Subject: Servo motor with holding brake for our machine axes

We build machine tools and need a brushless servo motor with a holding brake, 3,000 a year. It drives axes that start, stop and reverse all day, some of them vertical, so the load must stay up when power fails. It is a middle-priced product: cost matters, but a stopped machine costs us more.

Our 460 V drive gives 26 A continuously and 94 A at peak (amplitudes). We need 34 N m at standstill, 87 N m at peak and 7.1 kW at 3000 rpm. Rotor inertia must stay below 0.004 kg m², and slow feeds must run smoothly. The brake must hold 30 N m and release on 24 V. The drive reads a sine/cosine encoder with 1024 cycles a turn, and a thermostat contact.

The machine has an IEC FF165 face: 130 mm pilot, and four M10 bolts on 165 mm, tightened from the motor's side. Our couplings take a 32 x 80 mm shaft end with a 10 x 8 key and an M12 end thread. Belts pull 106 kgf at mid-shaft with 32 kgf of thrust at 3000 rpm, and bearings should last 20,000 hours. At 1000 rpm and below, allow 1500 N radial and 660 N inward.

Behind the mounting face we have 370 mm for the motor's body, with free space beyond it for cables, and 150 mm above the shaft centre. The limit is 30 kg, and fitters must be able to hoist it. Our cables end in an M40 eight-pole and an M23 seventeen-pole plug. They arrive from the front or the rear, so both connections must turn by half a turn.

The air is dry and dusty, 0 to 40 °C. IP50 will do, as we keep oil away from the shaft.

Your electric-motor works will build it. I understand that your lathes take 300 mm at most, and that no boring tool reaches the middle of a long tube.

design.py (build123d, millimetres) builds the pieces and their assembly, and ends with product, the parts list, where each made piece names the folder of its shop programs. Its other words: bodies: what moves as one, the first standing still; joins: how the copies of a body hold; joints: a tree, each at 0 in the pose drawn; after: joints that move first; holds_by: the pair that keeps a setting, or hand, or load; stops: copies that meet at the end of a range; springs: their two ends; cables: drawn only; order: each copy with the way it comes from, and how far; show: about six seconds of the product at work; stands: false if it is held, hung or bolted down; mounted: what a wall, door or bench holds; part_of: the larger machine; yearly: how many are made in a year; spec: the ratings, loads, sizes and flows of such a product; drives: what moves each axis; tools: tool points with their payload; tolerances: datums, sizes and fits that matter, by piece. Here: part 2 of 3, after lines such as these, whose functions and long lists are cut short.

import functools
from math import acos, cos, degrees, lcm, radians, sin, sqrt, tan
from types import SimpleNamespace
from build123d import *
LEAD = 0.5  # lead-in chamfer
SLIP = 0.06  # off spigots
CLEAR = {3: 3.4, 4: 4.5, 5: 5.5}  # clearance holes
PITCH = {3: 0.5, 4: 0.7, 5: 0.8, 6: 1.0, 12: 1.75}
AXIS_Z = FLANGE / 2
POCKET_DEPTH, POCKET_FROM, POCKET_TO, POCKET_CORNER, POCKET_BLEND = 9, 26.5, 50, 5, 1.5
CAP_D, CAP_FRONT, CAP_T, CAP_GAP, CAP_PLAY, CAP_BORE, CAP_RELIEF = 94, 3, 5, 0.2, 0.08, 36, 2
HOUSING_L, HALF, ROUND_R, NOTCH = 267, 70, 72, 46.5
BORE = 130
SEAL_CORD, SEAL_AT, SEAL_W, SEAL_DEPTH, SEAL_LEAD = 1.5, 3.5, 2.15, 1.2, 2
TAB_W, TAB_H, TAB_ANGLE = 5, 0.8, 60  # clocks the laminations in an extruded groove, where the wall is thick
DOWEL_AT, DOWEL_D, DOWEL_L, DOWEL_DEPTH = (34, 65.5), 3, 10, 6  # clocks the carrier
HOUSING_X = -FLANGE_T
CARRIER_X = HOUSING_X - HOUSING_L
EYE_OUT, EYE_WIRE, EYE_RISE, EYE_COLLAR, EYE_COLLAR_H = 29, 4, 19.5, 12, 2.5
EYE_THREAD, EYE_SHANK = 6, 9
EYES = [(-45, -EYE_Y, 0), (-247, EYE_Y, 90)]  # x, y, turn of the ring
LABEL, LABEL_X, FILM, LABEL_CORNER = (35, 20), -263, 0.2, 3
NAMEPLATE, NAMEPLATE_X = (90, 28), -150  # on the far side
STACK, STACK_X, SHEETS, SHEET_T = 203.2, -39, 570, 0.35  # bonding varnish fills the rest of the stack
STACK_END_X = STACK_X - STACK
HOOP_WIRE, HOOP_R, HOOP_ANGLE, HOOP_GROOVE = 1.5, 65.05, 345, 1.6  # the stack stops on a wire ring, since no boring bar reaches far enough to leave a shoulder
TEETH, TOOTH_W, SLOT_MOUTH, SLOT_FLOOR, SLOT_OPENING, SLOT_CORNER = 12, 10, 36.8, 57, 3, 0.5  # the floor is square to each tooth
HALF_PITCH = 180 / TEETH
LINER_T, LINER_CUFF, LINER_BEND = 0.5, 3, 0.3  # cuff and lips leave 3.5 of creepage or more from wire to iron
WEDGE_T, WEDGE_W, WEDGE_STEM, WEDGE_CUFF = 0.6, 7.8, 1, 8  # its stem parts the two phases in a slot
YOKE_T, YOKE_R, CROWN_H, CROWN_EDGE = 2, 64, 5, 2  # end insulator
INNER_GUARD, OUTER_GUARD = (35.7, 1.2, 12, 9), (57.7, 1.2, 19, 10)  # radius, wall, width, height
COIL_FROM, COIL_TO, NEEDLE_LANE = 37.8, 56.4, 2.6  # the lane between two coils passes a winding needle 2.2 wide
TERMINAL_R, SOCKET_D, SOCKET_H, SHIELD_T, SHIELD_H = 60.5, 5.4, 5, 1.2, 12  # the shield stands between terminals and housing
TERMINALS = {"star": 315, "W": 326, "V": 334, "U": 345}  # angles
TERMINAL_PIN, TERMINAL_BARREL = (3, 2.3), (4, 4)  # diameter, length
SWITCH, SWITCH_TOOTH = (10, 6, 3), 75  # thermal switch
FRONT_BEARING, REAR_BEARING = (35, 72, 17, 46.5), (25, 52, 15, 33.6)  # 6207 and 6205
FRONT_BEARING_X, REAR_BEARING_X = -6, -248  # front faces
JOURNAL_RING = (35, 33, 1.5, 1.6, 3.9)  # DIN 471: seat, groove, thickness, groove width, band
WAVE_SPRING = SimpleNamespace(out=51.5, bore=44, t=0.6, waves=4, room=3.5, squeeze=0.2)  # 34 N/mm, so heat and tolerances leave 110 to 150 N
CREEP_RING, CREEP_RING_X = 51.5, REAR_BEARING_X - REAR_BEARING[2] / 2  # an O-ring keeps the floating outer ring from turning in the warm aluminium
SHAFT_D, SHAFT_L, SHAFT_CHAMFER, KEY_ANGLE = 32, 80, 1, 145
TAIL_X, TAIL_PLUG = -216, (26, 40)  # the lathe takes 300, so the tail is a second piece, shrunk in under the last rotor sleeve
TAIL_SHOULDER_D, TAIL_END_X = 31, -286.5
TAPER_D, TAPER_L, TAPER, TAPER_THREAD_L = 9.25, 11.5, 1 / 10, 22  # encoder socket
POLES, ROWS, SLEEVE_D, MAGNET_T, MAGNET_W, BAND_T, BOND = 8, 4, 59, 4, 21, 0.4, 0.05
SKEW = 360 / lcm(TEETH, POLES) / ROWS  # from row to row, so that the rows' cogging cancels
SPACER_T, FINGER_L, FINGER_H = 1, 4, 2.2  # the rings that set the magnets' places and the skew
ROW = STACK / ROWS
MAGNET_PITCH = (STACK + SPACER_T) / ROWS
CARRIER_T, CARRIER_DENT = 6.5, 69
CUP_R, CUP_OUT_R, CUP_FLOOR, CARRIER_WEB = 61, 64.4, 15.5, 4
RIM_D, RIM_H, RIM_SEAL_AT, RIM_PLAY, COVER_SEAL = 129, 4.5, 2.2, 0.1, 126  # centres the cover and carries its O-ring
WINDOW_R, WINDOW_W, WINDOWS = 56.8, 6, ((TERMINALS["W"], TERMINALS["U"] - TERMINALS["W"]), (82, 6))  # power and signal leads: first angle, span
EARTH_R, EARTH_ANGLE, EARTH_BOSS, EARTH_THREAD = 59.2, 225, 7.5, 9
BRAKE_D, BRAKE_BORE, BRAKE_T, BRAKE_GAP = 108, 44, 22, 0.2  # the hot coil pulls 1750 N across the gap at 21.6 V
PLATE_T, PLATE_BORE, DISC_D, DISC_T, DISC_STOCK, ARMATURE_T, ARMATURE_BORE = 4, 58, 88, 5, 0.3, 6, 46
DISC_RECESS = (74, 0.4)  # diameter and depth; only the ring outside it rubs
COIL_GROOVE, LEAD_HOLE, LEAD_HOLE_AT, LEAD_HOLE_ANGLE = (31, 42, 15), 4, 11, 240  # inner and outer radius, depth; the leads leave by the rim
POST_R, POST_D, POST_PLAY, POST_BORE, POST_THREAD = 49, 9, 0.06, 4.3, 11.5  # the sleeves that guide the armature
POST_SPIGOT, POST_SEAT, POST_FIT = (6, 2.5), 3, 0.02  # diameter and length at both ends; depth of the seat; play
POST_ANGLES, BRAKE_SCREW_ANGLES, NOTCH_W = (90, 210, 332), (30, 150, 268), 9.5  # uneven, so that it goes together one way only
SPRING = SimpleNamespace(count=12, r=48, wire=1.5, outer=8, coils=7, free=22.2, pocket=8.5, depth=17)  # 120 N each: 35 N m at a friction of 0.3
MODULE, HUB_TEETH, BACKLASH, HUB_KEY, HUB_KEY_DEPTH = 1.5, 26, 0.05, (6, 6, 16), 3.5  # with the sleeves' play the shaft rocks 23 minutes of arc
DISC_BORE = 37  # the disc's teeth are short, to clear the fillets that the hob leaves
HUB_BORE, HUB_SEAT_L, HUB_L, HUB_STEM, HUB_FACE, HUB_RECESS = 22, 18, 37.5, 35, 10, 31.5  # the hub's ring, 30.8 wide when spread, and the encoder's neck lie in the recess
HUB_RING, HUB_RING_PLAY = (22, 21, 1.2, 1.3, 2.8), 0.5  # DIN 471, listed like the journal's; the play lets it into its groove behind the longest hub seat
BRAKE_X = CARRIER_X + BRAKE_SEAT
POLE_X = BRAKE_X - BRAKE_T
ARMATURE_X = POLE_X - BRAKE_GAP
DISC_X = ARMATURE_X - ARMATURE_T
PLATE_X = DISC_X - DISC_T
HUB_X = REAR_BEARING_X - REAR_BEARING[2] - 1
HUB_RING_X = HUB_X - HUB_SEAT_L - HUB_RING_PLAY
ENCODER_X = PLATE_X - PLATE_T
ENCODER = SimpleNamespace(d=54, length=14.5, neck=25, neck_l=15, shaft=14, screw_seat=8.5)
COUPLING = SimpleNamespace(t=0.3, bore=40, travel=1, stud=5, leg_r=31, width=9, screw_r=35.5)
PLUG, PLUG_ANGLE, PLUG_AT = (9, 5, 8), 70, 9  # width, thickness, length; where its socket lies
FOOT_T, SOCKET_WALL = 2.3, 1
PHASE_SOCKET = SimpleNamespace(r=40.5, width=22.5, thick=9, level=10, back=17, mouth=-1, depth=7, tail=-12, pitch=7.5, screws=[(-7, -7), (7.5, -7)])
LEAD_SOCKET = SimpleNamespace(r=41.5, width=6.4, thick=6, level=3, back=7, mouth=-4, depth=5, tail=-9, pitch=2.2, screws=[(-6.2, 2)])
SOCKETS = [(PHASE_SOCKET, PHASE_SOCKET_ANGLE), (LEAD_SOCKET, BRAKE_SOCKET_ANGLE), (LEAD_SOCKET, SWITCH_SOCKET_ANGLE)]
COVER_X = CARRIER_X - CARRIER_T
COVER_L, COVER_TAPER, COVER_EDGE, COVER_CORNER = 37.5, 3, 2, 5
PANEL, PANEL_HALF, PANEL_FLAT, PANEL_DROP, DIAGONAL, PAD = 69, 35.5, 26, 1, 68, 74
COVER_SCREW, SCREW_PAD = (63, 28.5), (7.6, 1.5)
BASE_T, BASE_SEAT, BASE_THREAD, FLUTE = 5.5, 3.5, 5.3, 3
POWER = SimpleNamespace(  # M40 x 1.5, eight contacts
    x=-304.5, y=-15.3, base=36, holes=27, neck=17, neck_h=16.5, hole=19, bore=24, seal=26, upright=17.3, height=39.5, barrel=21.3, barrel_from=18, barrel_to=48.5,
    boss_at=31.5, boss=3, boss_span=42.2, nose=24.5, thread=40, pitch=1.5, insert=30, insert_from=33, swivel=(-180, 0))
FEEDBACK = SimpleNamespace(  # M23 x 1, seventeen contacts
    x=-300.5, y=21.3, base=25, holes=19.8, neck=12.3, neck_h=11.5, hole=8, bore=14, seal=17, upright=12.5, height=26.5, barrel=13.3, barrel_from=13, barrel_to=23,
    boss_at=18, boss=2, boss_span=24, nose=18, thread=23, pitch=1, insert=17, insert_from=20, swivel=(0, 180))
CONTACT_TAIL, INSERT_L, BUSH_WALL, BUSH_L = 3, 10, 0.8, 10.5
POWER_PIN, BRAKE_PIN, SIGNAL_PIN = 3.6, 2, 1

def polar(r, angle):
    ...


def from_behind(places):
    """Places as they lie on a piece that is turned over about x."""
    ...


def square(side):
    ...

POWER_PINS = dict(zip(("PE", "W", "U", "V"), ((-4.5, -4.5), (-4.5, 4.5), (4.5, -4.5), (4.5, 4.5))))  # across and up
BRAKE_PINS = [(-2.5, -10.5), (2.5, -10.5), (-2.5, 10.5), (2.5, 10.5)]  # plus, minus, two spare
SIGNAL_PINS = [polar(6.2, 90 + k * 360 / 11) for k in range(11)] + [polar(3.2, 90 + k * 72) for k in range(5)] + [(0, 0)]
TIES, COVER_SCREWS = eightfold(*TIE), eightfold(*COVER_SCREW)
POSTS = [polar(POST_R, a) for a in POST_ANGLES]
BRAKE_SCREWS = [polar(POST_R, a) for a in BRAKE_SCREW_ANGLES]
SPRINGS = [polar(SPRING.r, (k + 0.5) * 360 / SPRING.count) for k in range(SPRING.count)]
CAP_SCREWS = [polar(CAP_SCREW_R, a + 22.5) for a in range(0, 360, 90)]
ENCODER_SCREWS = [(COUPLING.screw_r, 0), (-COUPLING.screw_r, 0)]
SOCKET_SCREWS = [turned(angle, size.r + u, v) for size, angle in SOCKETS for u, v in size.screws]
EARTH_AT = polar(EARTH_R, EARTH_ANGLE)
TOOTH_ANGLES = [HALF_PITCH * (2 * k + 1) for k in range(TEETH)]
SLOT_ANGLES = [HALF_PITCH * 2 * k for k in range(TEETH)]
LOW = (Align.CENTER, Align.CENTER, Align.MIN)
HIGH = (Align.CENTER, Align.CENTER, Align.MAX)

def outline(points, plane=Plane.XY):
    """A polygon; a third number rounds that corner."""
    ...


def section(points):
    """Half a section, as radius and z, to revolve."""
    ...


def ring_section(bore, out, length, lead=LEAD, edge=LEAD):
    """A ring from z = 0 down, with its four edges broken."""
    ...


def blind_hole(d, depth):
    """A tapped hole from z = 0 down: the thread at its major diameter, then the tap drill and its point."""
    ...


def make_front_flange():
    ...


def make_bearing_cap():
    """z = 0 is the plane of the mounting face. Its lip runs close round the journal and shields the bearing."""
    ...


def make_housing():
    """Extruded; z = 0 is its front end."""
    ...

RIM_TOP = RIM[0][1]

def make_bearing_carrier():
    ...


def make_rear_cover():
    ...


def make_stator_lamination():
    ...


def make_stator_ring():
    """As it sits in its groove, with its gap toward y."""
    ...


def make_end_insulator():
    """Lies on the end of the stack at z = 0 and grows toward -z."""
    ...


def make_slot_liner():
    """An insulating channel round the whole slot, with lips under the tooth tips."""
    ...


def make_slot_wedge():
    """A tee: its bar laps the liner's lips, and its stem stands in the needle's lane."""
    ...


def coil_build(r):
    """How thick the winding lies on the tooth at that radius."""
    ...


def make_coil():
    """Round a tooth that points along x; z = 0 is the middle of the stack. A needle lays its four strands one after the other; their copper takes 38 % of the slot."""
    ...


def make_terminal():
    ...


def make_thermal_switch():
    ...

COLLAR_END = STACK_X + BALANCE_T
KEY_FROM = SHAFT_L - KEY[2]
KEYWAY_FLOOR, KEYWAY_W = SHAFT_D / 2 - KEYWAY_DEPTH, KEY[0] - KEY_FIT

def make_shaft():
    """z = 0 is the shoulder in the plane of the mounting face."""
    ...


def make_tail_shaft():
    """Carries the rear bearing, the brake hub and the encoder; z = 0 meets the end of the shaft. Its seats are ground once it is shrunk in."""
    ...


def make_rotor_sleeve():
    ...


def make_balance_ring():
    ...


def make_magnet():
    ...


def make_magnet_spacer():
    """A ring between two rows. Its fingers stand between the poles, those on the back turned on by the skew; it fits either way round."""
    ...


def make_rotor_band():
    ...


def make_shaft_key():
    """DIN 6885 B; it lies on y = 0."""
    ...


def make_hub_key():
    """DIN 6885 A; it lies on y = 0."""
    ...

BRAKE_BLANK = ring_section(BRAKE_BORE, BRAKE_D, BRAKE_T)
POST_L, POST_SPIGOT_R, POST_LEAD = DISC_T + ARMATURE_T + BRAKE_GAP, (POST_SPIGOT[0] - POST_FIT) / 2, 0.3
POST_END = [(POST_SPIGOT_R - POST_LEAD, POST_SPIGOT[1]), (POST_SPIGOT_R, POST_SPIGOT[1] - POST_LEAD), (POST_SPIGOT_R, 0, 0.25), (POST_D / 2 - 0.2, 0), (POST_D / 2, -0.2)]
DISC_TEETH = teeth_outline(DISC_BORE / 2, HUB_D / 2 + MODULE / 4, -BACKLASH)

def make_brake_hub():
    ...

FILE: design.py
@functools.cache
def disc_moulding():
    """As it leaves the mould, with stock on both faces and a plain bore."""
    top, thickness = Plane.XY.offset(DISC_STOCK), DISC_T + 2 * DISC_STOCK
    with BuildPart() as part:
        with BuildSketch(top):
            Circle(DISC_D / 2)
        extrude(amount=-thickness, taper=1)
        with Locations((0, 0, DISC_STOCK)):
            Cone(DISC_BORE / 2 - 0.3, DISC_BORE / 2 - 0.4, thickness, align=HIGH, mode=Mode.SUBTRACT)
        r, depth = DISC_RECESS[0] / 2, DISC_RECESS[1]
        for face, way in ((0, 1), (-DISC_T, -1)):
            revolve(section([(0, face - way * depth), (r - depth, face - way * depth), (r + depth, face + way * depth), (0, face + way * depth)]), Axis.Z, mode=Mode.SUBTRACT)
    return part.part


def make_friction_disc():
    with BuildPart() as part:
        add(disc_moulding())
        Cylinder(DISC_D, DISC_T, align=HIGH, mode=Mode.INTERSECT)
        extrude(outline(DISC_TEETH), amount=-DISC_T, mode=Mode.SUBTRACT)
    return part.part


def notched_ring(bore, notches):
    """A plate of the brake. notches: angle and width of slots that are open to the rim."""
    with BuildSketch() as sketch:
        Circle(BRAKE_D / 2)
        Circle(bore / 2, mode=Mode.SUBTRACT)
        for angle, width in notches:
            with PolarLocations(POST_R + POST_D, 1, angle):
                SlotCenterToCenter(2 * POST_D, width, mode=Mode.SUBTRACT)
    return sketch.sketch


SCREW_NOTCHES = [(a, NOTCH_W) for a in BRAKE_SCREW_ANGLES]
GUIDE_NOTCHES = [(a, POST_D + POST_PLAY) for a in POST_ANGLES]


def make_brake_plate():
    """z = 0 is the friction face. The back carries the encoder's coupling and the sockets."""
    with BuildPart() as part:
        extrude(notched_ring(PLATE_BORE, SCREW_NOTCHES), amount=-PLATE_T)
        with Locations(*POSTS):
            CounterSinkHole(POST_SPIGOT[0] / 2, POST_SPIGOT[0] / 2 + POST_LEAD, counter_sink_angle=90)
        with Locations(*ENCODER_SCREWS, *SOCKET_SCREWS):
            Hole(3 / 2)
    return part.part


def make_brake_armature():
    """Three slots ride on the sleeves and take the torque; three clear the heads of the brake's screws."""
    with BuildPart() as part:
        extrude(notched_ring(ARMATURE_BORE, GUIDE_NOTCHES + SCREW_NOTCHES), amount=-ARMATURE_T)
    return part.part


def make_brake_sleeve():
    """z = 0 is a shoulder; the spigots set the end plate to the magnet."""
    with BuildPart() as part:
        end = [(POST_BORE / 2, POST_SPIGOT[1]), *POST_END]
        revolve(section(end + [(p[0], -POST_L - p[1], *p[2:]) for p in end[::-1]]), Axis.Z)
    return part.part


def make_brake_body():
    """z = 0 is the pole face."""
    inner, outer, depth = COIL_GROOVE
    with BuildPart() as part:
        revolve(section(BRAKE_BLANK), Axis.Z)
        revolve(section([(inner, 0), (outer, 0), (outer, -depth), (inner, -depth)]), Axis.Z, mode=Mode.SUBTRACT)
        with Locations(*from_behind(SPRINGS)):
            Cylinder(SPRING.pocket / 2, SPRING.depth, align=HIGH, mode=Mode.SUBTRACT)
        with Locations(*from_behind(BRAKE_SCREWS)):
            Hole(CLEAR[5] / 2)
        # Reamed seats for the sleeves, with the threads under them
        with Locations(*from_behind(POSTS)):
            CounterSinkHole(POST_SPIGOT[0] / 2, POST_SPIGOT[0] / 2 + POST_LEAD, POST_SEAT, 90)
            Cylinder(POST_SPIGOT[0] / 2 - 0.1, POST_SEAT + 0.6, align=HIGH, mode=Mode.SUBTRACT)
            add(blind_hole(4, POST_THREAD), mode=Mode.SUBTRACT)
        with Locations(Rot(0, 0, -LEAD_HOLE_ANGLE) * Pos(outer - 2, 0, -LEAD_HOLE_AT) * Rot(0, 90, 0)):
            Cylinder(LEAD_HOLE / 2, BRAKE_D / 2, align=LOW, mode=Mode.SUBTRACT)
    return part.part


def make_brake_coil():
    inner, outer, depth = COIL_GROOVE
    with BuildPart() as part:
        revolve(section([(inner + 0.2, -1, 0.5), (outer - 0.2, -1, 0.5), (outer - 0.2, -depth, 0.5), (inner + 0.2, -depth, 0.5)]), Axis.Z)
    return part.part


SPRING_FITTED = SPRING.depth + BRAKE_GAP


def make_brake_spring():
    with BuildPart() as part:
        with BuildSketch():
            Circle(SPRING.outer / 2)
            Circle(SPRING.outer / 2 - SPRING.wire, mode=Mode.SUBTRACT)
        extrude(amount=SPRING_FITTED)
    return part.part


# ---------------------------------------------------------------- encoder

def make_encoder_body():
    """With two studs for its coupling, and the socket for its plug."""
    e, c = ENCODER, COUPLING
    bore = e.shaft / 2 + 0.05
    with BuildPart() as part:
        revolve(section([
            (bore, e.neck_l), (e.neck / 2, e.neck_l, 1), (e.neck / 2, 0), (e.d / 2, 0, 1), (e.d / 2, -e.length, 1),
            (5.5, -e.length), (5.5, -e.screw_seat - 0.1), (bore, -e.screw_seat - 0.1)]), Axis.Z)
        with Locations(*[(0, side * (e.d + c.bore) / 4, 1 - e.length) for side in (1, -1)]):
            Cylinder(c.stud / 2, c.travel + 1, align=HIGH)
        extrude(PLUG_PLACE * plug_outline(), amount=PLUG[2], mode=Mode.SUBTRACT)
    return part.part


def make_encoder_coupling():
    """A ring of spring strip, riveted to the studs, with two legs across them: stiff against turning, soft along the shaft."""
    c, ring = COUPLING, -ENCODER.length - COUPLING.travel
    with BuildPart() as part:
        with BuildSketch(Plane.XY.offset(ring)):
            Circle(ENCODER.d / 2)
            Rectangle(2 * (c.leg_r + c.t), c.width)
            Circle(c.bore / 2, mode=Mode.SUBTRACT)
        extrude(amount=-c.t)
        with PolarLocations(c.leg_r, 2):
            Box(c.t, c.width, -ring, align=(Align.MIN, Align.CENTER, Align.MAX))
            Box(c.screw_r + 3.5 - c.leg_r, c.width, FOOT_T, align=(Align.MIN, Align.CENTER, Align.MAX))
        # The holes' play lets the encoder centre itself on the shaft
        with Locations(*ENCODER_SCREWS):
            Hole(CLEAR[3] / 2 + 0.2)
    return part.part


PLUG_FLOOR = ENCODER.d / 2 - PLUG[2] / 2
PLUG_PLACE = Plane(origin=(*polar(PLUG_FLOOR, PLUG_ANGLE), -PLUG_AT), x_dir=(*polar(1, PLUG_ANGLE + 90), 0), z_dir=(*polar(1, PLUG_ANGLE), 0)).location


def plug_outline(grow=0, size=PLUG):
    """One cut corner keys the plug."""
    w, t = size[0] / 2 + grow, size[1] / 2 + grow
    return outline([(-w, -t), (w, -t), (w, t - 1), (w - 1, t), (-w, t)])


def make_encoder_plug():
    with BuildPart() as part:
        extrude(plug_outline(0.01), amount=PLUG[2])
    return part.part


def make_encoder_shaft():
    mouth, reach = TAIL_END_X - ENCODER_X, TAPER_L - 2
    with BuildPart() as part:
        revolve(section([
            (2.65, mouth + reach), ((TAPER_D - reach * TAPER) / 2, mouth + reach), ((TAPER_D + TAPER) / 2, mouth - 1), (ENCODER.shaft / 2, mouth - 1),
            (ENCODER.shaft / 2, -ENCODER.screw_seat), (2.65, -ENCODER.screw_seat)]), Axis.Z)
    return part.part


# ---------------------------------------------------------------- connectors

def socket_mouth(s, y):
    """The keyed outline of a socket's opening, across the socket at y."""
    return Plane(origin=(0, y, -s.level), x_dir=(1, 0, 0), z_dir=(0, -1, 0)) * plug_outline(-SOCKET_WALL, (s.width, s.thick))


def make_socket(s):
    """Stands on z = 0 and grows toward -z; its crimped contacts click in from the back."""
    with BuildPart() as part:
        with Locations((0, s.mouth)):
            Box(s.width, s.back - s.mouth, s.level + s.thick / 2, align=(Align.CENTER, Align.MIN, Align.MAX))
        with BuildSketch():
            for u, v in s.screws:
                inner = (u, s.mouth + 1) if v < s.mouth else (0, v)
                with Locations((u, v), inner):
                    Circle(3)
                with Locations(((u + inner[0]) / 2, (v + inner[1]) / 2)):
                    Rectangle(abs(u - inner[0]) or 6, abs(v - inner[1]) or 6)
            with Locations(*s.screws):
                Circle(CLEAR[3] / 2, mode=Mode.SUBTRACT)
        extrude(amount=-FOOT_T)
        extrude(socket_mouth(s, s.mouth + s.depth), amount=s.depth, dir=(0, -1, 0), mode=Mode.SUBTRACT)
    return part.part


def make_plug(s):
    """As it sits in its socket."""
    with BuildPart() as part:
        extrude(socket_mouth(s, s.mouth + s.depth), amount=s.mouth + s.depth - s.tail, dir=(0, -1, 0))
    return part.part


def make_connector_base(s):
    with BuildPart() as part:
        with BuildSketch():
            RectangleRounded(s.base, s.base, 2.5)
        extrude(amount=BASE_T)
        fillet(part.faces().sort_by(Axis.Z)[-1].edges(), 0.6)
        revolve(section([(0, 1), (s.neck, 1), (s.neck, s.neck_h, 0.8), (0, s.neck_h)]), Axis.Z)
        # The rib at the back of the neck, in line with the elbow's
        with Locations((s.boss - s.neck - 0.6, 0, 1)):
            Cylinder(s.boss, s.neck_h - 2, align=LOW)
        # The swivel's seat, and the groove for the seal under the base
        swivel, seal = s.bore / 2 + 2, s.seal / 2
        revolve(section([(0, 0), (s.bore / 2, 0), (s.bore / 2, BASE_T), (swivel, BASE_T), (swivel, s.neck_h), (0, s.neck_h)]), Axis.Z, mode=Mode.SUBTRACT)
        revolve(section([(seal - 0.3, 0), (seal + 1.8, 0), (seal + 1.8, SEAL_DEPTH), (seal - 0.3, SEAL_DEPTH)]), Axis.Z, mode=Mode.SUBTRACT)
        with Locations(*[(u, v, s.neck_h) for u, v in square(s.holes)]):
            CounterBoreHole(3.2 / 2, FLUTE, s.neck_h - BASE_SEAT)
    return part.part


def elbow_shell(s, inset=0):
    """The outside of an elbow with its lid."""
    foot, top, crown = s.neck_h + 0.2 * s.upright, s.height + s.barrel - inset, 1.7 * s.barrel
    with BuildPart() as part:
        # Upright barrel with a rib at its back, and the bridge to the barrel, all under a crowned top
        with BuildSketch(Plane.XY.offset(foot)):
            Circle(s.upright - inset)
            with Locations((s.boss + 0.3 - s.upright - 0.6, 0)):
                Circle(s.boss + 0.3 - inset)
            Rectangle(s.barrel_from + 1, 1.7 * s.upright - 2 * inset, align=(Align.MIN, Align.CENTER))
        extrude(amount=top)
        with BuildSketch(Plane.XY.offset(s.height)):
            Rectangle(s.boss_at + s.boss - inset, 1.7 * s.upright - 2 * inset, align=(Align.MIN, Align.CENTER))
            with Locations((s.boss_at, 0)):
                SlotOverall(s.boss_span - 2 * inset, 2 * (s.boss - inset) - 0.2, rotation=90)
        extrude(amount=top)
        with Locations((0, 0, top + 0.1 - crown)):
            Cylinder(crown, 4 * s.barrel_to, rotation=(0, 90, 0), mode=Mode.INTERSECT)
        r = s.barrel - inset
        revolve(outline([(s.barrel_from, 0), (s.barrel_from, r, s.boss), (s.barrel_to, r, 1), (s.barrel_to, 0)], Plane.XY.offset(s.height)), Axis((0, 0, s.height), (1, 0, 0)))
    return part.part


def lid_region(s, grow=0):
    """The lid's seam runs level at the back and dips toward the barrel."""
    level, dip, end = s.height + 0.7 * s.barrel - grow, s.height + 0.32 * s.barrel - grow, s.barrel_from + s.boss + 1
    seam = [(-s.base, level), (0, level), (end, dip), (s.boss_at - s.boss - 1 + grow, level), (s.boss_at + s.boss + 1 + grow, level), (s.boss_at + s.boss + 1 + grow, 3 * s.height), (-s.base, 3 * s.height)]
    with BuildPart() as part:
        extrude(outline(seam, Plane.XZ), amount=s.base, both=True)
    return part.part


def elbow_room(s):
    """The way of the leads through an elbow, and four flutes that let a key down to the screws."""
    with BuildPart() as part:
        with Locations(*square(s.holes)):
            Cylinder(FLUTE, 2 * s.height, align=LOW)
        Cylinder(s.bore / 2, s.height + 0.7 * s.barrel + 1, align=LOW)
        with Locations((0, 0, s.height)):
            Box(s.barrel_from + s.boss, s.holes - 2 * FLUTE - 2.5, s.insert - 2, align=(Align.MIN, Align.CENTER, Align.CENTER))
        with Locations(Location((s.barrel_from + 2, 0, s.height), (0, 90, 0))):
            Cylinder(s.insert / 2 + 1.2, s.barrel_to, align=LOW)
    return part.part


def make_connector_elbow(s):
    swivel, foot = s.bore / 2 + 1.95, s.neck_h + 0.2 * s.upright
    with BuildPart() as part:
        add(elbow_shell(s))
        add(lid_region(s, 0.4), mode=Mode.SUBTRACT)
        add(elbow_shell(s, 0.6))
        add(lid_region(s), mode=Mode.SUBTRACT)
        revolve(section([(0, BASE_T + 0.1), (swivel, BASE_T + 0.1), (swivel, s.neck_h + 0.05), (s.neck - 0.8, s.neck_h + 0.05, 0.6), (s.neck - 0.8, foot + 1), (0, foot + 1)]), Axis.Z)
        add(elbow_room(s), mode=Mode.SUBTRACT)
    return part.part


def make_connector_lid(s):
    with BuildPart() as part:
        add(elbow_shell(s))
        add(lid_region(s), mode=Mode.INTERSECT)
        add(elbow_room(s), mode=Mode.SUBTRACT)
        # The head of its screw
        with Locations((s.boss + 1.5 - s.upright, 0, s.height + s.barrel - 1)):
            Cone(s.boss, s.boss - 0.6, 2, align=LOW)
    return part.part


def make_connector_nose(s):
    """About z, from the mouth of the barrel: a bead, the coupling thread with its three flats, and a plain lip."""
    crest, plain, bore, sleeve = s.thread / 2 - 0.1, s.thread / 2 - 0.7 * s.pitch, s.insert / 2, s.insert / 2 + 1.2
    bead, start = 0.22 * s.nose, 0.42 * s.nose
    thread = [(r, start + (k + dz) * s.pitch) for k in range(int(0.5 * s.nose / s.pitch)) for r, dz in ((crest - 0.1 * s.pitch, 0), (crest, 0.5))]
    back = s.insert_from - s.barrel_to
    mouth = max(back + INSERT_L, 1)
    with BuildPart() as part:
        revolve(section([
            (bore, back), (sleeve, back), (sleeve, 0), (plain, 0), (plain, bead), (crest, bead + 0.8), (crest, bead + 2), (plain, bead + 2.6), (plain, start - 0.6), *thread,
            (plain, thread[-1][1] + s.pitch), (plain, s.nose - 0.4), (plain - 0.4, s.nose), (plain - 1.3, s.nose), (plain - 1.3, mouth + 1), (bore, mouth)]), Axis.Z)
        with BuildSketch(Plane.XY.offset(start - 1)):
            with PolarLocations(plain + 1.2, 3, 165):
                Rectangle(2, s.thread)
        extrude(amount=s.nose, mode=Mode.SUBTRACT)
    return part.part


def make_connector_insert(s, pins):
    with BuildPart() as part:
        with BuildSketch():
            Circle(s.insert / 2)
            for d, places in pins:
                with Locations(*places):
                    Circle(d / 2, mode=Mode.SUBTRACT)
        extrude(amount=INSERT_L)
    return part.part


def make_lead_bush(s):
    """Lines the hole in the pad."""
    r, bore = (s.hole - SLIP) / 2, s.hole / 2 - BUSH_WALL
    with BuildPart() as part:
        revolve(section([(bore, 1, 0.4), (r + BUSH_WALL, 1), (r + BUSH_WALL, 0), (r, 0), (r, LEAD - BUSH_L), (r - 0.3, -BUSH_L), (bore, -BUSH_L)]), Axis.Z)
    return part.part


def make_contact(s, d):
    tip = s.barrel_to + s.nose - 4 - s.insert_from
    with BuildPart() as part:
        revolve(section([(0, -CONTACT_TAIL), (0.65 * d, -CONTACT_TAIL), (0.65 * d, 0), (d / 2, 0), (d / 2, tip, 0.4 * d), (0, tip)]), Axis.Z)
    return part.part


# ---------------------------------------------------------------- standard parts and labels

def ball_track(size, grow=0):
    """The ring that the balls sweep."""
    bore, out, width, _ = size
    with BuildSketch(Plane.XZ) as sketch:
        with Locations(((bore + out) / 4, -width / 2)):
            Circle(0.15 * (out - bore) + grow)
    return sketch.sketch


def make_bearing_inner(size):
    bore, _, width, split_d = size
    with BuildPart() as part:
        revolve(section(ring_section(bore, split_d, width, edge=0.1)), Axis.Z)
        revolve(ball_track(size, 0.02), Axis.Z, mode=Mode.SUBTRACT)
    return part.part


def make_bearing_outer(size):
    _, out, width, split_d = size
    r, land, R = split_d / 2 + 0.1, out / 2 - 0.2 * (out - split_d), out / 2
    with BuildPart() as part:
        revolve(section([
            (r, -0.4), (land, -0.4), (land, 0), (R - LEAD, 0), (R, -LEAD), (R, LEAD - width), (R - LEAD, -width), (land, -width), (land, 0.4 - width), (r, 0.4 - width)]), Axis.Z)
        revolve(ball_track(size), Axis.Z)
    return part.part


def make_retaining_ring(ring):
    """As it sits in its groove, from z = 0 down."""
    seat, root, thickness, _, band = ring
    eye = root / 2 + 0.95 * band
    with BuildPart() as part:
        with BuildSketch():
            Circle(root / 2 + band)
            Circle(root / 2, mode=Mode.SUBTRACT)
            with Locations((eye, band), (eye, -band)):
                Circle(0.55 * band)
                Circle(0.25 * band, mode=Mode.SUBTRACT)
            Rectangle(seat, 0.7 * band, align=(Align.MIN, Align.CENTER), mode=Mode.SUBTRACT)
        extrude(amount=-thickness)
    return part.part


def make_wave_spring():
    """Two turns, crest to crest, as two closed rings."""
    w, meet = WAVE_SPRING, 0.05
    rise, steps = ((w.room + w.squeeze) / 2 + meet - w.t) / 2, 8 * w.waves
    with BuildPart() as part:
        for side in (1, -1):
            for half in (0, 180):
                for k in range(steps // 2 + 1):
                    angle = half + k * 360 / steps
                    z = side * (w.t / 2 - meet + rise * (1 + cos(radians(w.waves * angle))))
                    with BuildSketch(Plane(origin=(0, 0, z), x_dir=(*polar(1, angle), 0), z_dir=(*polar(1, angle - 90), 0))):
                        with Locations(((w.out + w.bore) / 4, 0)):
                            Rectangle((w.out - w.bore) / 2 - (1 - side) * meet, w.t)
                loft(ruled=True)
    return part.part


def make_o_ring(bore):
    with BuildPart() as part:
        Torus((bore + SEAL_CORD) / 2, SEAL_CORD / 2)
    return part.part


def make_screw(d, length, head):
    """head: cap (ISO 4762), button (ISO 7380), pan (ISO 7045) or countersunk (ISO 10642)."""
    r, tip = d / 2, 0.12 * d
    if head == "cap":
        R, h = {3: 5.5, 4: 7, 5: 8.5}[d] / 2, d
        crown = [(R, 0.9 * h), (R - 0.1 * h, h)]
    elif head == "button":
        R, h = 0.95 * d, 0.55 * d
        crown = [(R, 0.15 * h), (0.72 * R, h, 0.5 * d)]
    elif head == "pan":
        R, h = d, 0.775 * d
        crown = [(R, h, 0.55 * h)]
    else:
        R, h, crown = 1.12 * d, 0.62 * d, []
    top = h if crown else 0
    with BuildPart() as part:
        revolve(section([(0, -length), (r - tip, -length), (r, tip - length), (r, top - h), (R, 0), *crown, (0, top)]), Axis.Z)
        with BuildSketch(Plane.XY.offset(top)):
            if head == "pan":
                Rectangle(d, 0.25 * d)
                Rectangle(0.25 * d, d)
            else:
                RegularPolygon({3: 2.5, 4: 3, 5: 4}[d if head == "cap" else d - 1] / 2, 6, major_radius=False)
        extrude(amount=-0.55 * h, mode=Mode.SUBTRACT)
    return part.part


def make_dowel():
    with BuildPart() as part:
        Cylinder(DOWEL_D / 2, DOWEL_L, align=LOW)
        chamfer(part.edges().filter_by(GeomType.CIRCLE), 0.3)
    return part.part


LUG_T, LUG_L, LUG_BARREL, LUG_ANGLE = 0.8, 11, 5, EARTH_ANGLE - 98


def make_earth_lug():
    with BuildPart() as part:
        with BuildSketch():
            Circle(3.6)
            Rectangle(LUG_L - 1, LUG_BARREL - 1, align=(Align.MIN, Align.CENTER))
            Circle(4.3 / 2, mode=Mode.SUBTRACT)
        extrude(amount=LUG_T)
        with Locations(Location((LUG_L, 0, LUG_BARREL / 2 + 0.1), (0, 90, 0))):
            Cylinder(LUG_BARREL / 2, 6, align=HIGH)
    return part.part


def make_lifting_eye():
    r, wire = EYE_THREAD / 2, EYE_WIRE / 2
    neck = EYE_RISE - EYE_OUT / 2 + wire
    with BuildPart() as part:
        revolve(section([
            (0, -EYE_SHANK), (r - 0.7, -EYE_SHANK), (r, 0.7 - EYE_SHANK), (r, 0), (EYE_COLLAR / 2, 0), (EYE_COLLAR / 2, EYE_COLLAR_H, 1),
            (r + 0.5, EYE_COLLAR_H + 0.5, 1), (r + 0.5, neck + 0.8, 1.2), (0, neck + 0.8)]), Axis.Z)
        with Locations((0, 0, EYE_RISE)):
            Torus(EYE_OUT / 2 - wire, wire, rotation=(90, 0, 90))
    return part.part


def make_label(size=LABEL):
    with BuildPart() as part:
        with BuildSketch():
            RectangleRounded(*size, LABEL_CORNER)
        extrude(amount=FILM)
    return part.part


def make_nameplate():
    return make_label(NAMEPLATE)


# ---------------------------------------------------------------- places

def at(x, angle=0, u=0, v=0):
    """On the motor's axis at x, turned about it, then u across and v up."""
    return Plane.YZ.offset(x).location * Pos(0, AXIS_Z) * Rot(0, 0, angle) * Pos(u, v)


def on_rotor(x, angle=0, u=0, v=0):
    return at(x, KEY_ANGLE + angle, u, v)


def on_pad(s, u=0, v=0, z=0):
    return Pos(s.x + u, s.y + v, AXIS_Z + PAD + z)


def in_barrel(s, x, u=0, v=0):
    """On the axis of a connector's nose, x from its swivel."""
    return on_pad(s, x, u, s.height + v) * Plane.YZ.location


def on_plate(s, angle):
    """A socket's place on the brake's end plate."""
    return at(ENCODER_X, angle, s.r)


BACK = Rot(180, 0, 0)
SWITCH_R = COIL_FROM + 1 + SWITCH[0] / 2
SWITCH_PLACE = at(STACK_END_X - CROWN_H - coil_build(SWITCH_R), SWITCH_TOOTH, SWITCH_R) * Rot(0, HALF_PITCH, 0)
LUG_PLACE = at(CARRIER_X + RIM_TOP, 0, *EARTH_AT) * Rot(0, 0, LUG_ANGLE) * BACK
POWER_LAYOUT = ((POWER_PIN, list(POWER_PINS.values())), (BRAKE_PIN, BRAKE_PINS))

if __name__ == "__main__":
    lamination, insulator, liner, wedge, coil, terminal = make_stator_lamination(), make_end_insulator(), make_slot_liner(), make_slot_wedge(), make_coil(), make_terminal()
    sleeve, magnet, balance_ring, post, spring, eye = make_rotor_sleeve(), make_magnet(), make_balance_ring(), make_brake_sleeve(), make_brake_spring(), make_lifting_eye()
    spacer, body_seal, lead_socket, lead_plug = make_magnet_spacer(), make_o_ring(BORE), make_socket(LEAD_SOCKET), make_plug(LEAD_SOCKET)
    flange_screw, carrier_screw, cover_screw, cap_screw = make_screw(5, 16, "cap"), make_screw(4, 16, "pan"), make_screw(4, 45, "button"), make_screw(4, 14, "countersunk")
    brake_screw, plate_screw, small_screw, short_screw = make_screw(5, 30, "cap"), make_screw(4, 25, "button"), make_screw(3, 8, "cap"), make_screw(3, 6, "cap")
    power_contact, brake_contact, signal_contact = make_contact(POWER, POWER_PIN), make_contact(POWER, BRAKE_PIN), make_contact(FEEDBACK, SIGNAL_PIN)
    assembly = Compound(children=[
        at(0) * make_front_flange(),  # Front flange-1
        at(HOUSING_X) * make_housing(),  # Housing-1
        at(CARRIER_X) * make_bearing_carrier(),  # Bearing carrier-1
        at(COVER_X - RIM_SEAL_AT) * make_o_ring(COVER_SEAL),  # Cover seal-1
        at(COVER_X) * make_rear_cover(),  # Rear cover-1
        *[at(x) * body_seal for x in (HOUSING_X - SEAL_AT, CARRIER_X + SEAL_AT)],  # Body seal
        *[at(-POCKET_DEPTH, 0, u, v) * flange_screw for u, v in TIES],  # Flange screw, thread lock
        *[at(CARRIER_X - CARRIER_T, 0, u, v) * BACK * carrier_screw for u, v in TIES],  # Carrier screw, thread lock
        *[at(COVER_X - COVER_L - SCREW_PAD[1], 0, u, v) * BACK * cover_screw for u, v in COVER_SCREWS],  # Cover screw, thread lock
        at(CARRIER_X + DOWEL_DEPTH - DOWEL_L, 0, *DOWEL_AT) * make_dowel(),  # Dowel-1
        *[Pos(x, y, AXIS_Z + NOTCH) * Rot(0, 0, turn) * eye for x, y, turn in EYES],  # Lifting eye
        Pos(LABEL_X, -HALF, AXIS_Z) * Rot(90, 0, 0) * make_label(),  # Warning label-1
        Pos(NAMEPLATE_X, HALF, AXIS_Z) * Rot(-90, 0, 0) * make_nameplate(),  # Nameplate-1

        *[at(STACK_X - k * STACK / SHEETS - SHEET_T) * lamination for k in range(SHEETS)],  # Stator lamination
        at(STACK_X + HOOP_WIRE / 2, TAB_ANGLE - 90) * make_stator_ring(),  # Stator ring-1
        at(STACK_X) * Rot(0, 180, 0) * insulator,  # End insulator-1
        at(STACK_END_X) * insulator,  # End insulator-2
        *[at(STACK_END_X - LINER_CUFF, a) * liner for a in SLOT_ANGLES],  # Slot liner
        *[at(STACK_END_X - WEDGE_CUFF, a) * wedge for a in SLOT_ANGLES],  # Slot wedge
        *[at(STACK_X - STACK / 2, a) * coil for a in TOOTH_ANGLES],  # Stator coil
        *[at(STACK_END_X - SOCKET_H, a, TERMINAL_R) * terminal for a in TERMINALS.values()],  # Winding terminal
        SWITCH_PLACE * make_thermal_switch(),  # Thermal switch-1

        on_rotor(0) * make_shaft(),  # Shaft-1
        on_rotor(TAIL_X) * make_tail_shaft(),  # Tail shaft-1
        on_rotor(KEY_FROM, v=KEYWAY_FLOOR) * make_shaft_key(),  # Shaft key-1
        *[on_rotor(x) * balance_ring for x in (COLLAR_END, STACK_END_X)],  # Balance ring

        *[on_rotor(STACK_X - row * ROW) * sleeve for row in range(ROWS)],  # Rotor sleeve
        *[on_rotor(STACK_X - row * MAGNET_PITCH - BOND / 2, row * SKEW + k * 360 / POLES) * magnet for row in range(ROWS) for k in range(POLES)],  # Rotor magnet
        *[on_rotor(STACK_X - (row + 1) * MAGNET_PITCH + SPACER_T, row * SKEW) * spacer for row in range(ROWS - 1)],  # Magnet spacer
        on_rotor(STACK_X) * make_rotor_band(),  # Rotor band-1

        at(FRONT_BEARING_X) * make_bearing_outer(FRONT_BEARING),  # Front bearing outer ring-1
        on_rotor(FRONT_BEARING_X) * make_bearing_inner(FRONT_BEARING),  # Front bearing inner ring-1
        on_rotor(FRONT_BEARING_X + JOURNAL_RING[2]) * make_retaining_ring(JOURNAL_RING),  # Shaft circlip-1
        at(0) * make_bearing_cap(),  # Bearing cap-1
        *[at(CAP_FRONT, 0, u, v) * cap_screw for u, v in CAP_SCREWS],  # Cap screw, thread lock
        at(REAR_BEARING_X) * make_bearing_outer(REAR_BEARING),  # Rear bearing outer ring-1
        on_rotor(REAR_BEARING_X) * make_bearing_inner(REAR_BEARING),  # Rear bearing inner ring-1
        at(CREEP_RING_X) * make_o_ring(CREEP_RING),  # Bearing O-ring-1
        at(BRAKE_X + WAVE_SPRING.room / 2) * make_wave_spring(),  # Wave spring-1

        on_rotor(HUB_X - HUB_SEAT_L / 2, v=HUB_BORE / 2 - HUB_KEY_DEPTH) * make_hub_key(),  # Hub key-1
        on_rotor(HUB_X, 90) * make_brake_hub(),  # Brake hub-1
        on_rotor(HUB_RING_X) * make_retaining_ring(HUB_RING),  # Hub circlip-1
        at(POLE_X) * BACK * make_brake_body(),  # Brake body-1
        at(POLE_X) * BACK * make_brake_coil(),  # Brake coil-1
        *[at(ARMATURE_X, 0, u, v) * spring for u, v in SPRINGS],  # Brake spring
        *[at(POLE_X, 0, u, v) * post for u, v in POSTS],  # Brake sleeve
        at(ARMATURE_X) * make_brake_armature(),  # Brake armature-1
        on_rotor(DISC_X, 90) * make_friction_disc(),  # Friction disc-1
        at(PLATE_X) * make_brake_plate(),  # Brake plate-1
        *[at(ENCODER_X, 0, u, v) * BACK * plate_screw for u, v in POSTS],  # Plate screw, thread lock
        *[at(POLE_X, 0, u, v) * BACK * brake_screw for u, v in BRAKE_SCREWS],  # Brake screw, thread lock

        at(ENCODER_X) * make_encoder_body(),  # Encoder body-1
        at(ENCODER_X) * make_encoder_coupling(),  # Encoder coupling-1
        on_rotor(ENCODER_X) * make_encoder_shaft(),  # Encoder shaft-1
        on_rotor(ENCODER_X - ENCODER.screw_seat) * BACK * make_screw(5, 45, "cap"),  # Encoder centre screw, thread lock-1
        *[at(ENCODER_X - FOOT_T, 0, u, v) * BACK * short_screw for u, v in ENCODER_SCREWS],  # Coupling screw, thread lock
        at(ENCODER_X) * PLUG_PLACE * make_encoder_plug(),  # Encoder plug-1
        on_plate(*SOCKETS[0]) * make_socket(PHASE_SOCKET),  # Phase socket-1
        on_plate(*SOCKETS[0]) * make_plug(PHASE_SOCKET),  # Phase plug-1
        *[on_plate(*place) * lead_socket for place in SOCKETS[1:]],  # Lead socket
        *[on_plate(*place) * lead_plug for place in SOCKETS[1:]],  # Lead plug
        *[at(ENCODER_X - FOOT_T, 0, u, v) * BACK * short_screw for u, v in SOCKET_SCREWS],  # Socket screw
        LUG_PLACE * make_earth_lug(),  # Earth lug-1
        LUG_PLACE * Pos(0, 0, LUG_T) * make_screw(4, 8, "cap"),  # Earth screw, thread lock-1

        on_pad(POWER) * make_lead_bush(POWER),  # Power lead bush-1
        on_pad(POWER, z=SEAL_DEPTH / 2) * make_o_ring(POWER.seal),  # Power connector seal-1
        on_pad(POWER) * make_connector_base(POWER),  # Power connector base-1
        on_pad(POWER) * make_connector_elbow(POWER),  # Power connector elbow-1
        on_pad(POWER) * make_connector_lid(POWER),  # Power connector lid-1
        in_barrel(POWER, POWER.barrel_to) * make_connector_nose(POWER),  # Power connector nose-1
        in_barrel(POWER, POWER.insert_from) * make_connector_insert(POWER, POWER_LAYOUT),  # Power connector insert-1
        *[in_barrel(POWER, POWER.insert_from, u, v) * power_contact for u, v in POWER_PINS.values()],  # Power contact
        *[in_barrel(POWER, POWER.insert_from, u, v) * brake_contact for u, v in BRAKE_PINS],  # Brake contact
        on_pad(FEEDBACK) * make_lead_bush(FEEDBACK),  # Feedback lead bush-1
        on_pad(FEEDBACK, z=SEAL_DEPTH / 2) * make_o_ring(FEEDBACK.seal),  # Feedback connector seal-1
        on_pad(FEEDBACK) * make_connector_base(FEEDBACK),  # Feedback connector base-1
        on_pad(FEEDBACK) * make_connector_elbow(FEEDBACK),  # Feedback connector elbow-1
        on_pad(FEEDBACK) * make_connector_lid(FEEDBACK),  # Feedback connector lid-1
        in_barrel(FEEDBACK, FEEDBACK.barrel_to) * make_connector_nose(FEEDBACK),  # Feedback connector nose-1
        in_barrel(FEEDBACK, FEEDBACK.insert_from) * make_connector_insert(FEEDBACK, ((SIGNAL_PIN, SIGNAL_PINS),)),  # Feedback connector insert-1
        *[in_barrel(FEEDBACK, FEEDBACK.insert_from, u, v) * signal_contact for u, v in SIGNAL_PINS],  # Signal contact
        *[on_pad(s, u, v, BASE_SEAT) * small_screw for s in (POWER, FEEDBACK) for u, v in square(s.holes)],  # Connector screw, thread lock
    ])


# ---------------------------------------------------------------- wiring

FORE, AFT, UP = (1, 0, 0), (-1, 0, 0), (0, 0, 1)


def copies(name, count):
    return [f"{name}-{k + 1}" for k in range(count)]


def round_axis(x, r, angle, along=0, out=0, round_=0):
    """A cable's point at x, radius and angle, with its direction along the shaft, outward and round."""
    (y, z), (oy, oz) = polar(r, angle), polar(1, angle)
    return ["frame", [x, y, AXIS_Z + z], [along, out * oy - round_ * oz, out * oz + round_ * oy]]


def inside(x, y, z, direction):
    return ["frame", [x, y, AXIS_Z + z], direction]


def to_contact(s, body, u, v, pin, bend):
    """Up through the pad and the swivel at u, v, and round the elbow to the tail of a contact."""
    up, level = [0, 0, 1], PAD + s.height + pin[1]
    return [
        inside(s.x + u, s.y + v, PAD - 4, up),
        [body, [s.x + u, s.y + v, AXIS_Z + level - bend], up],
        [body, [s.x + u + bend, s.y + 0.75 * pin[0], AXIS_Z + level], [1, 0, 0]],
        [body, [s.x + s.insert_from - CONTACT_TAIL, s.y + pin[0], AXIS_Z + level], [1, 0, 0]]]


def in_socket(place, u, y):
    """The point where a lead meets a socket's back or a plug's tail; leads run clockwise through both."""
    return ["frame", list((on_plate(*place) * Pos(u, y, -place[0].level)).position), [0, *polar(1, place[1] - 90)]]


WIRE_R, WIRE_END_R, WIRE_END_ANGLE, LEAD_R = 61.5, 57, 12, 57  # the channel on the yoke, a coil's ends, the way past the brake
# U, V and W follow each other clockwise, seen from the shaft end: IEC 60034-8, and the way in which the encoder counts up
PHASES = {"U": (15, 1, 4.8), "V": (345, 1, 3), "W": (315, -1, 8.4)}  # first tooth, way round, and height of the links over the stack
START, FINISH = -1, 1  # the sides of its tooth on which every coil begins and ends; all twelve are wound the same way round
LINK_H, STAR_H, CROSS_H, TERMINAL_X = 6.6, 8.4, 11, STACK_END_X - SOCKET_H - TERMINAL_BARREL[1]
WEB_X = CARRIER_X + CUP_FLOOR + CARRIER_WEB


def coil_end(tooth, side, h, out):
    return round_axis(STACK_END_X - h, WIRE_END_R, tooth + side * WIRE_END_ANGLE, out=out)


def arc(x, r, first, last):
    """Round the axis in one plane."""
    steps = max(1, round(abs(last - first) / 25))
    return [round_axis(x, r, first + (last - first) * k / steps, round_=1 if last > first else -1) for k in range(steps + 1)]


def channel(first, last, h):
    return arc(STACK_END_X - h, WIRE_R, first, last)


def winding_links():
    """Four coils in series make a phase, each fed at its start. W is linked the other way round, so that no link passes a phase lead: its links double back over their own teeth."""
    turn, back, barrel, star = WIRE_END_ANGLE + 7, WIRE_END_ANGLE - 7, degrees(TERMINAL_BARREL[0] / 2 / TERMINAL_R), TERMINALS["star"]
    links = []
    for first, way, h in PHASES.values():
        for tooth in range(first, first + way * 270, way * 90):
            if way > 0:
                run = [coil_end(tooth, FINISH, h, 1), *channel(tooth + turn, tooth + 90 - turn, h)]
            else:
                if tooth == first:  # beside the terminals it lies on the outer guard
                    run = [round_axis(STACK_END_X - h, WIRE_END_R, tooth + WIRE_END_ANGLE, -1, 0, -0.6), *arc(STACK_END_X - CROSS_H, OUTER_GUARD[0], tooth + back, tooth - back)]
                else:
                    run = [coil_end(tooth, FINISH, h, 1), *channel(tooth + back, tooth - back, CROSS_H)]
                run += [*channel(tooth - turn, tooth - 45, CROSS_H), *channel(tooth - 90 + turn, tooth - 90 - back, h)]
            links.append([*run, coil_end(tooth + way * 90, START, h, -1)])
    for phase, h, rise in (("U", PHASES["U"][2], 7), ("V", PHASES["V"][2], 5.6), ("W", LINK_H, STAR_H)):
        last = (PHASES[phase][0] + PHASES[phase][1] * 270) % 360
        links.append([coil_end(last, FINISH, h, 1), *channel(last + turn, star - 9, h), round_axis(STACK_END_X - rise, TERMINAL_R, star - barrel, round_=1)])
    links.append([coil_end(PHASES["V"][0], START, LINK_H, 1), round_axis(STACK_END_X - LINK_H, TERMINAL_R - TERMINAL_BARREL[0] / 2, TERMINALS["V"], out=1)])
    first, _, h = PHASES["W"]
    links.append([
        round_axis(STACK_END_X - h, WIRE_END_R, first - WIRE_END_ANGLE, 0, 1, 0.3), round_axis(STACK_END_X - CROSS_H, TERMINAL_R, star, round_=1),
        round_axis(STACK_END_X - h, TERMINAL_R, TERMINALS["W"] - barrel, 0.5, 0, 1)])
    first = PHASES["U"][0] + 360
    links.append([coil_end(first, START, LINK_H, 1), *channel(first - turn, first - turn - 2, LINK_H), round_axis(STACK_END_X - LINK_H, TERMINAL_R, TERMINALS["U"] + barrel, round_=-1)])
    return [{"d": 1.5, "finish": "copper", "through": link} for link in links]


def lead(d, colour, *points):
    return {"d": d, "finish": f"{colour} plastic", "through": list(points)}


def power_leads():
    """The winding's and the brake's leads end in their sockets. The receptacle's leads go on from the plugs round the encoder: the slack to plug them with the cover held aside."""
    d, s, place, leads = 3.8, PHASE_SOCKET, SOCKETS[0], []
    x, bend, u = ENCODER_X - s.level, 3 * d + 0.6, -4.3
    for phase, colour, lane in (("W", "blue", 1), ("V", "black", 0), ("U", "brown", -1)):
        angle, r, v = TERMINALS[phase], s.r + 3.5 + 6.5 * lane, -4 * lane
        along = LEAD_R * sin(radians(angle - place[1])) - bend
        leads.append(lead(
            d, colour, round_axis(TERMINAL_X, TERMINAL_R, angle, -1, -0.25), round_axis(WEB_X - 6, LEAD_R, angle, -1), round_axis(x + bend, LEAD_R, angle, -1),
            in_socket(place, lane * s.pitch, along), in_socket(place, lane * s.pitch, s.back)))
        leads.append(lead(
            d, colour, in_socket(place, lane * s.pitch, s.tail), *arc(x, r, 245, 150), inside(POWER.x + u, POWER.y + v, PAD - 12, UP),
            *to_contact(POWER, "power elbow", u, v, POWER_PINS[phase], 13)))
    lug, u, v = (LUG_PLACE * Pos(LUG_L, 0, LUG_BARREL / 2)).position, 3.5, -3.5
    leads.append(lead(
        d, "green", ["frame", list(lug), [0, *polar(1, LUG_ANGLE)]], *arc(POWER.x + u, LEAD_R, EARTH_ANGLE - 40, 120), *to_contact(POWER, "power elbow", u, v, POWER_PINS["PE"], 13)))
    s, place, x = LEAD_SOCKET, SOCKETS[1], ENCODER_X - LEAD_SOCKET.level
    for colour, side, pin in (("white", 1, BRAKE_PINS[0]), ("black", -1, BRAKE_PINS[1])):
        angle, hole, r, v = LEAD_HOLE_ANGLE - side, POLE_X + LEAD_HOLE_AT, BRAKE_D / 2 + 4.5, 4 - 0.8 * side
        leads.append(lead(
            1.5, colour, round_axis(hole, COIL_GROOVE[1] - 0.2, angle, out=1), round_axis(hole, r - 5, angle, out=1), round_axis(hole - 5, r, angle, -1), round_axis(x + 5, r, angle, -1),
            round_axis(x, r - 5, angle, out=-1), in_socket(place, side * s.pitch / 2, s.back)))
        leads.append(lead(
            1.5, colour, in_socket(place, side * s.pitch / 2, s.tail), *arc(x, s.r + side * s.pitch / 2, 188, 125), inside(x, POWER.y + v, 53, UP),
            inside(POWER.x + 1.5, POWER.y + v, PAD - 10, UP), *to_contact(POWER, "power elbow", 1.5, v, pin, 7)))
    return leads


def feedback_leads():
    """The receptacle's leads make a hairpin from their plugs, on the side away from the power leads."""
    leads, pitch, out, back, turn = [], 1.1, 38, 54, 24
    for k, (pin, colour) in enumerate(((1, "black"), (2, "white"), (3, "red"), (4, "pink"), (5, "green"), (6, "yellow"), (11, "orange"), (12, "grey"))):
        u, v = pitch * (k % 2 - 0.5), pitch * (k // 2 - 1.5)
        tail = (at(ENCODER_X) * PLUG_PLACE * Pos(v, u, PLUG[2])).position
        leads.append(lead(
            1, colour, ["frame", list(tail), [0, *polar(1, PLUG_ANGLE)]], *arc(tail.X, out + v, PLUG_ANGLE - 12, turn), round_axis(tail.X, (out + back) / 2, turn - 10 + v, out=1),
            *arc(tail.X, back - v, turn, 46), inside(FEEDBACK.x + u - 5, FEEDBACK.y - v + 1.5, 52.5, [0.7, -0.35, 0.6]),
            inside(FEEDBACK.x + u - 0.8, FEEDBACK.y - v, PAD - 15, UP), *to_contact(FEEDBACK, "feedback elbow", u - 0.8, -v, SIGNAL_PINS[pin - 1], 8)))
    s, place, x = LEAD_SOCKET, SOCKETS[2], ENCODER_X - LEAD_SOCKET.level
    for side, pin in ((1, 13), (-1, 14)):
        tail, angle = (SWITCH_PLACE * Pos(SWITCH[0] / 2, side, -SWITCH[2] / 2)).position, WINDOWS[1][0] + WINDOWS[1][1] / 2 - side
        r, u = LEAD_R - 0.7 * side, 1.2
        leads.append(lead(
            1.2, "blue", ["frame", list(tail), [-0.27, *polar(1, SWITCH_TOOTH)]], round_axis(WEB_X + 4.5, LEAD_R - 1, SWITCH_TOOTH + 5, -0.4, 0.3, 1), round_axis(WEB_X - 1, LEAD_R, angle, -1),
            round_axis(x + 4, LEAD_R, angle, -1), round_axis(x, LEAD_R - 4, angle - 2, 0, -1, -0.6), in_socket(place, side * s.pitch / 2, s.back)))
        leads.append(lead(
            1.2, "blue", in_socket(place, side * s.pitch / 2, s.tail), round_axis(x, (s.r + LEAD_R) / 2, turn + side, out=1), round_axis(x, r, turn + 10, round_=1),
            *arc(FEEDBACK.x + u, r, 52, 60), inside(FEEDBACK.x + u, FEEDBACK.y - 0.7 * side, PAD - 15, UP),
            *to_contact(FEEDBACK, "feedback elbow", u, -0.7 * side, SIGNAL_PINS[pin - 1], 8)))
    return leads


# ---------------------------------------------------------------- the product

def made(folder, material, finish, **more):
    return {"folder": folder, "material": material, "finish": finish, **more}


def bought(name, finish, material, grams, **more):
    return {"bought": name, "finish": finish, "material": material, "grams": grams, **more}


def put(names, way=None, travel=30, **more):
    step = {"put": [names] if isinstance(names, str) else names, **more}
    return {**step, "from": list(way), "travel": travel} if way else step


def connector_parts(name):
    return [f"{name} connector {part}-1" for part in ("elbow", "lid", "nose", "insert")]


def across(angle):
    return (0, *polar(1, angle))


def rotor_way(angle):
    return across(KEY_ANGLE + angle)


def drawing(datums, *features):
    return {"general": "ISO 2768-mK", "datums": datums, "features": list(features)}


def round_at(r, z, size, **more):
    return {"at": [r, 0, z], "size": size, **more}


def face_at(r, z, place):
    return {"at": [r, 0, z], "place": place}


LAMINATIONS, LINERS, WEDGES, COILS = copies("Stator lamination", SHEETS), copies("Slot liner", TEETH), copies("Slot wedge", TEETH), copies("Stator coil", TEETH)
SLEEVES, MAGNETS, WINDING_TERMINALS = copies("Rotor sleeve", ROWS), copies("Rotor magnet", ROWS * POLES), copies("Winding terminal", len(TERMINALS))
SPACERS = copies("Magnet spacer", ROWS - 1)
POWER_ELBOW = connector_parts("Power") + copies("Power contact", len(POWER_PINS)) + copies("Brake contact", len(BRAKE_PINS))
FEEDBACK_ELBOW = connector_parts("Feedback") + copies("Signal contact", len(SIGNAL_PINS))
M40, M23 = "M40 rotatable right-angle power receptacle, 8 contacts, 630 V 70 A", "M23 rotatable right-angle signal receptacle, 17 contacts"
SINCOS = "single-turn sin/cos encoder, 1024 cycles, 7 to 12 V, to 125 C, taper shaft 9.25 1:10, spring coupling for 1 mm of axial travel each way"
HOT_BEARING = "C3, FKM seals, high-temperature grease"
PHASE_PAIR, LEAD_PAIR = "keyed latching connector, 3 poles, 630 V 50 A, 150 C", "keyed latching connector, 2 poles, 5 A, 150 C"
BLACK, DARK_STEEL = "black paint", "blackened steel"

product = {
    "name": "Low-inertia brushless servo motor, frame 165, with holding brake",
    "yearly": 3000,
    "part_of": "machine axis",
    "stands": False,
    "mounted": ["Front flange-1"],
    "pieces": {
        "Front flange": made("front_flange", "aluminium A356", BLACK),
        "Housing": made("housing", "aluminium 6063-T6", BLACK),
        "Bearing carrier": made("bearing_carrier", "aluminium A380", BLACK),
        "Rear cover": made("rear_cover", "aluminium A356", BLACK),
        "Bearing cap": made("bearing_cap", "aluminium 6061-T6", "aluminium"),
        "Warning label": made("warning_label", "PET", "white plastic"),
        "Nameplate": made("nameplate", "PET", "white plastic"),
        "Stator lamination": made("stator_lamination", "electrical steel M270-35A", "steel"),
        "Stator ring": made("stator_ring", "spring steel", "steel", flexible=True),
        "End insulator": made("end_insulator", "PPS-GF40", "#d9c9a0 plastic"),
        "Slot liner": made("slot_liner", "PPSU", "#efe6cf plastic"),
        "Slot wedge": made("slot_wedge", "PPSU", "#efe6cf plastic"),
        "Shaft": made("shaft", "steel C45", "steel"),
        "Tail shaft": made("tail_shaft", "steel C45", "steel"),
        "Rotor sleeve": made("rotor_sleeve", "structural steel S355", "steel"),
        "Magnet spacer": made("magnet_spacer", "PPS-GF40", "#d9c9a0 plastic"),
        "Balance ring": made("balance_ring", "brass C360", "brass"),
        "Brake plate": made("brake_plate", "steel C45", "steel"),
        "Brake hub": made("brake_hub", "steel C45", DARK_STEEL),
        "Friction disc": made("friction_disc", "bakelite", "#4a3b2e plastic"),
        "Brake sleeve": made("brake_sleeve", "free-cutting steel 11SMnPb30", DARK_STEEL),
        "Brake armature": made("brake_armature", "mild steel S235", "steel"),
        "Brake spring": made("brake_spring", "stainless spring steel 301", "stainless steel"),  # it keeps its force beside the hot coil
        "Brake body": made("brake_body", "mild steel S235", "zinc steel"),
        "Stator coil": bought("enamelled copper wire for inverter duty, class H, 4 x 1.0, 19 turns", "copper", "copper", 250),
        "Winding terminal": bought("fusing terminal for magnet wire, 4 mm2, 50 A", "brass", "brass", 0.7),
        "Thermal switch": bought("bimetal thermal switch, normally closed, 150 C", "white plastic", "plastic", 1),
        "Rotor magnet": bought("arc magnet NdFeB N38UH, R33.5 x R29.5 x 21 x 50", "nickel", "NdFeB", 32),
        "Rotor band": bought("aramid roving, wound wet in epoxy", "#c9a227 plastic", "aramid", 22, flexible=True),  # limp while it is wound and hard once cured
        "Shaft key": bought("parallel key DIN 6885 B 10x8x59", "steel", "steel", 37),
        "Hub key": bought("parallel key DIN 6885 A 6x6x16", "steel", "steel", 4),
        "Front bearing outer ring": bought(f"ball bearing 6207-2RS, 35 x 72 x 17, {HOT_BEARING}", "steel", "steel", 200),
        "Front bearing inner ring": bought(f"ball bearing 6207-2RS, 35 x 72 x 17, {HOT_BEARING}", "steel", "steel", 90),
        "Rear bearing outer ring": bought(f"ball bearing 6205-2RS, 25 x 52 x 15, {HOT_BEARING}", "steel", "steel", 88),
        "Rear bearing inner ring": bought(f"ball bearing 6205-2RS, 25 x 52 x 15, {HOT_BEARING}", "steel", "steel", 40),
        "Shaft circlip": bought("circlip DIN 471 35x1.5", DARK_STEEL, "spring steel", 4, flexible=True),
        "Hub circlip": bought("circlip DIN 471 22x1.2", DARK_STEEL, "spring steel", 1.5, flexible=True),
        "Wave spring": bought("crest-to-crest wave spring for a 52 bore, 17-7 PH, 2 turns, 7.5 free, 135 N at 3.5", "steel", "spring steel", 5, flexible=True),
        "Brake coil": bought("potted brake coil, 24 V 30 W", "copper", "copper", 210),
        "Encoder body": bought(SINCOS, "dark grey plastic", "aluminium", 90),
        "Encoder coupling": bought(SINCOS, "steel", "stainless spring steel 301", 5, flexible=True),
        "Encoder shaft": bought(SINCOS, "steel", "stainless steel", 28),
        "Encoder plug": bought("keyed crimp plug, 8 poles", "white plastic", "plastic", 1),
        "Phase socket": bought(PHASE_PAIR, "black plastic", "plastic", 11),
        "Phase plug": bought(PHASE_PAIR, "black plastic", "plastic", 7),
        "Lead socket": bought(LEAD_PAIR, "white plastic", "plastic", 0.8),
        "Lead plug": bought(LEAD_PAIR, "white plastic", "plastic", 0.4),
        "Earth lug": bought("ring terminal M4, 4 mm2", "tin", "copper", 1.4),
        "Power lead bush": bought(f"open cable bush for a {POWER.hole} hole", "black plastic", "PA66", 0.5),
        "Feedback lead bush": bought(f"open cable bush for an {FEEDBACK.hole} hole", "black plastic", "PA66", 0.2),
        "Power connector base": bought(M40, BLACK, "zinc", 47),
        "Power connector elbow": bought(M40, BLACK, "zinc", 190),
        "Power connector lid": bought(M40, BLACK, "zinc", 55),
        "Power connector nose": bought(M40, "nickel", "brass", 56),
        "Power connector insert": bought(M40, "black plastic", "plastic", 9),
        "Power contact": bought(M40, "gold", "brass", 3.5),
        "Brake contact": bought(M40, "gold", "brass", 1),
        "Feedback connector base": bought(M23, BLACK, "zinc", 20),
        "Feedback connector elbow": bought(M23, BLACK, "zinc", 55),
        "Feedback connector lid": bought(M23, BLACK, "zinc", 14),
        "Feedback connector nose": bought(M23, "nickel", "brass", 20),
        "Feedback connector insert": bought(M23, "black plastic", "plastic", 3),
        "Signal contact": bought(M23, "gold", "brass", 0.14),
        "Body seal": {"bought": f"ORING {BORE}x{SEAL_CORD}", "material": "rubber FKM"},
        "Cover seal": {"bought": f"ORING {COVER_SEAL}x{SEAL_CORD}", "material": "rubber FKM"},
        "Bearing O-ring": {"bought": f"ORING {CREEP_RING}x{SEAL_CORD}", "material": "rubber FKM"},
        "Power connector seal": {"bought": f"ORING {POWER.seal}x{SEAL_CORD}", "material": "rubber FKM"},
        "Feedback connector seal": {"bought": f"ORING {FEEDBACK.seal}x{SEAL_CORD}", "material": "rubber FKM"},
        "Lifting eye": bought("eye bolt M6", DARK_STEEL, "steel", 13, threads=[{"male": True, "d": EYE_THREAD, "pitch": PITCH[EYE_THREAD], "from": [0, 0, 0], "to": [0, 0, -EYE_SHANK]}]),
        "Dowel": {"bought": f"ISO2338 {DOWEL_D}x{DOWEL_L}"},
        "Flange screw, thread lock": {"bought": "ISO4762 M5x16", "finish": DARK_STEEL},
        "Carrier screw, thread lock": {"bought": "ISO7045 M4x16", "finish": DARK_STEEL},
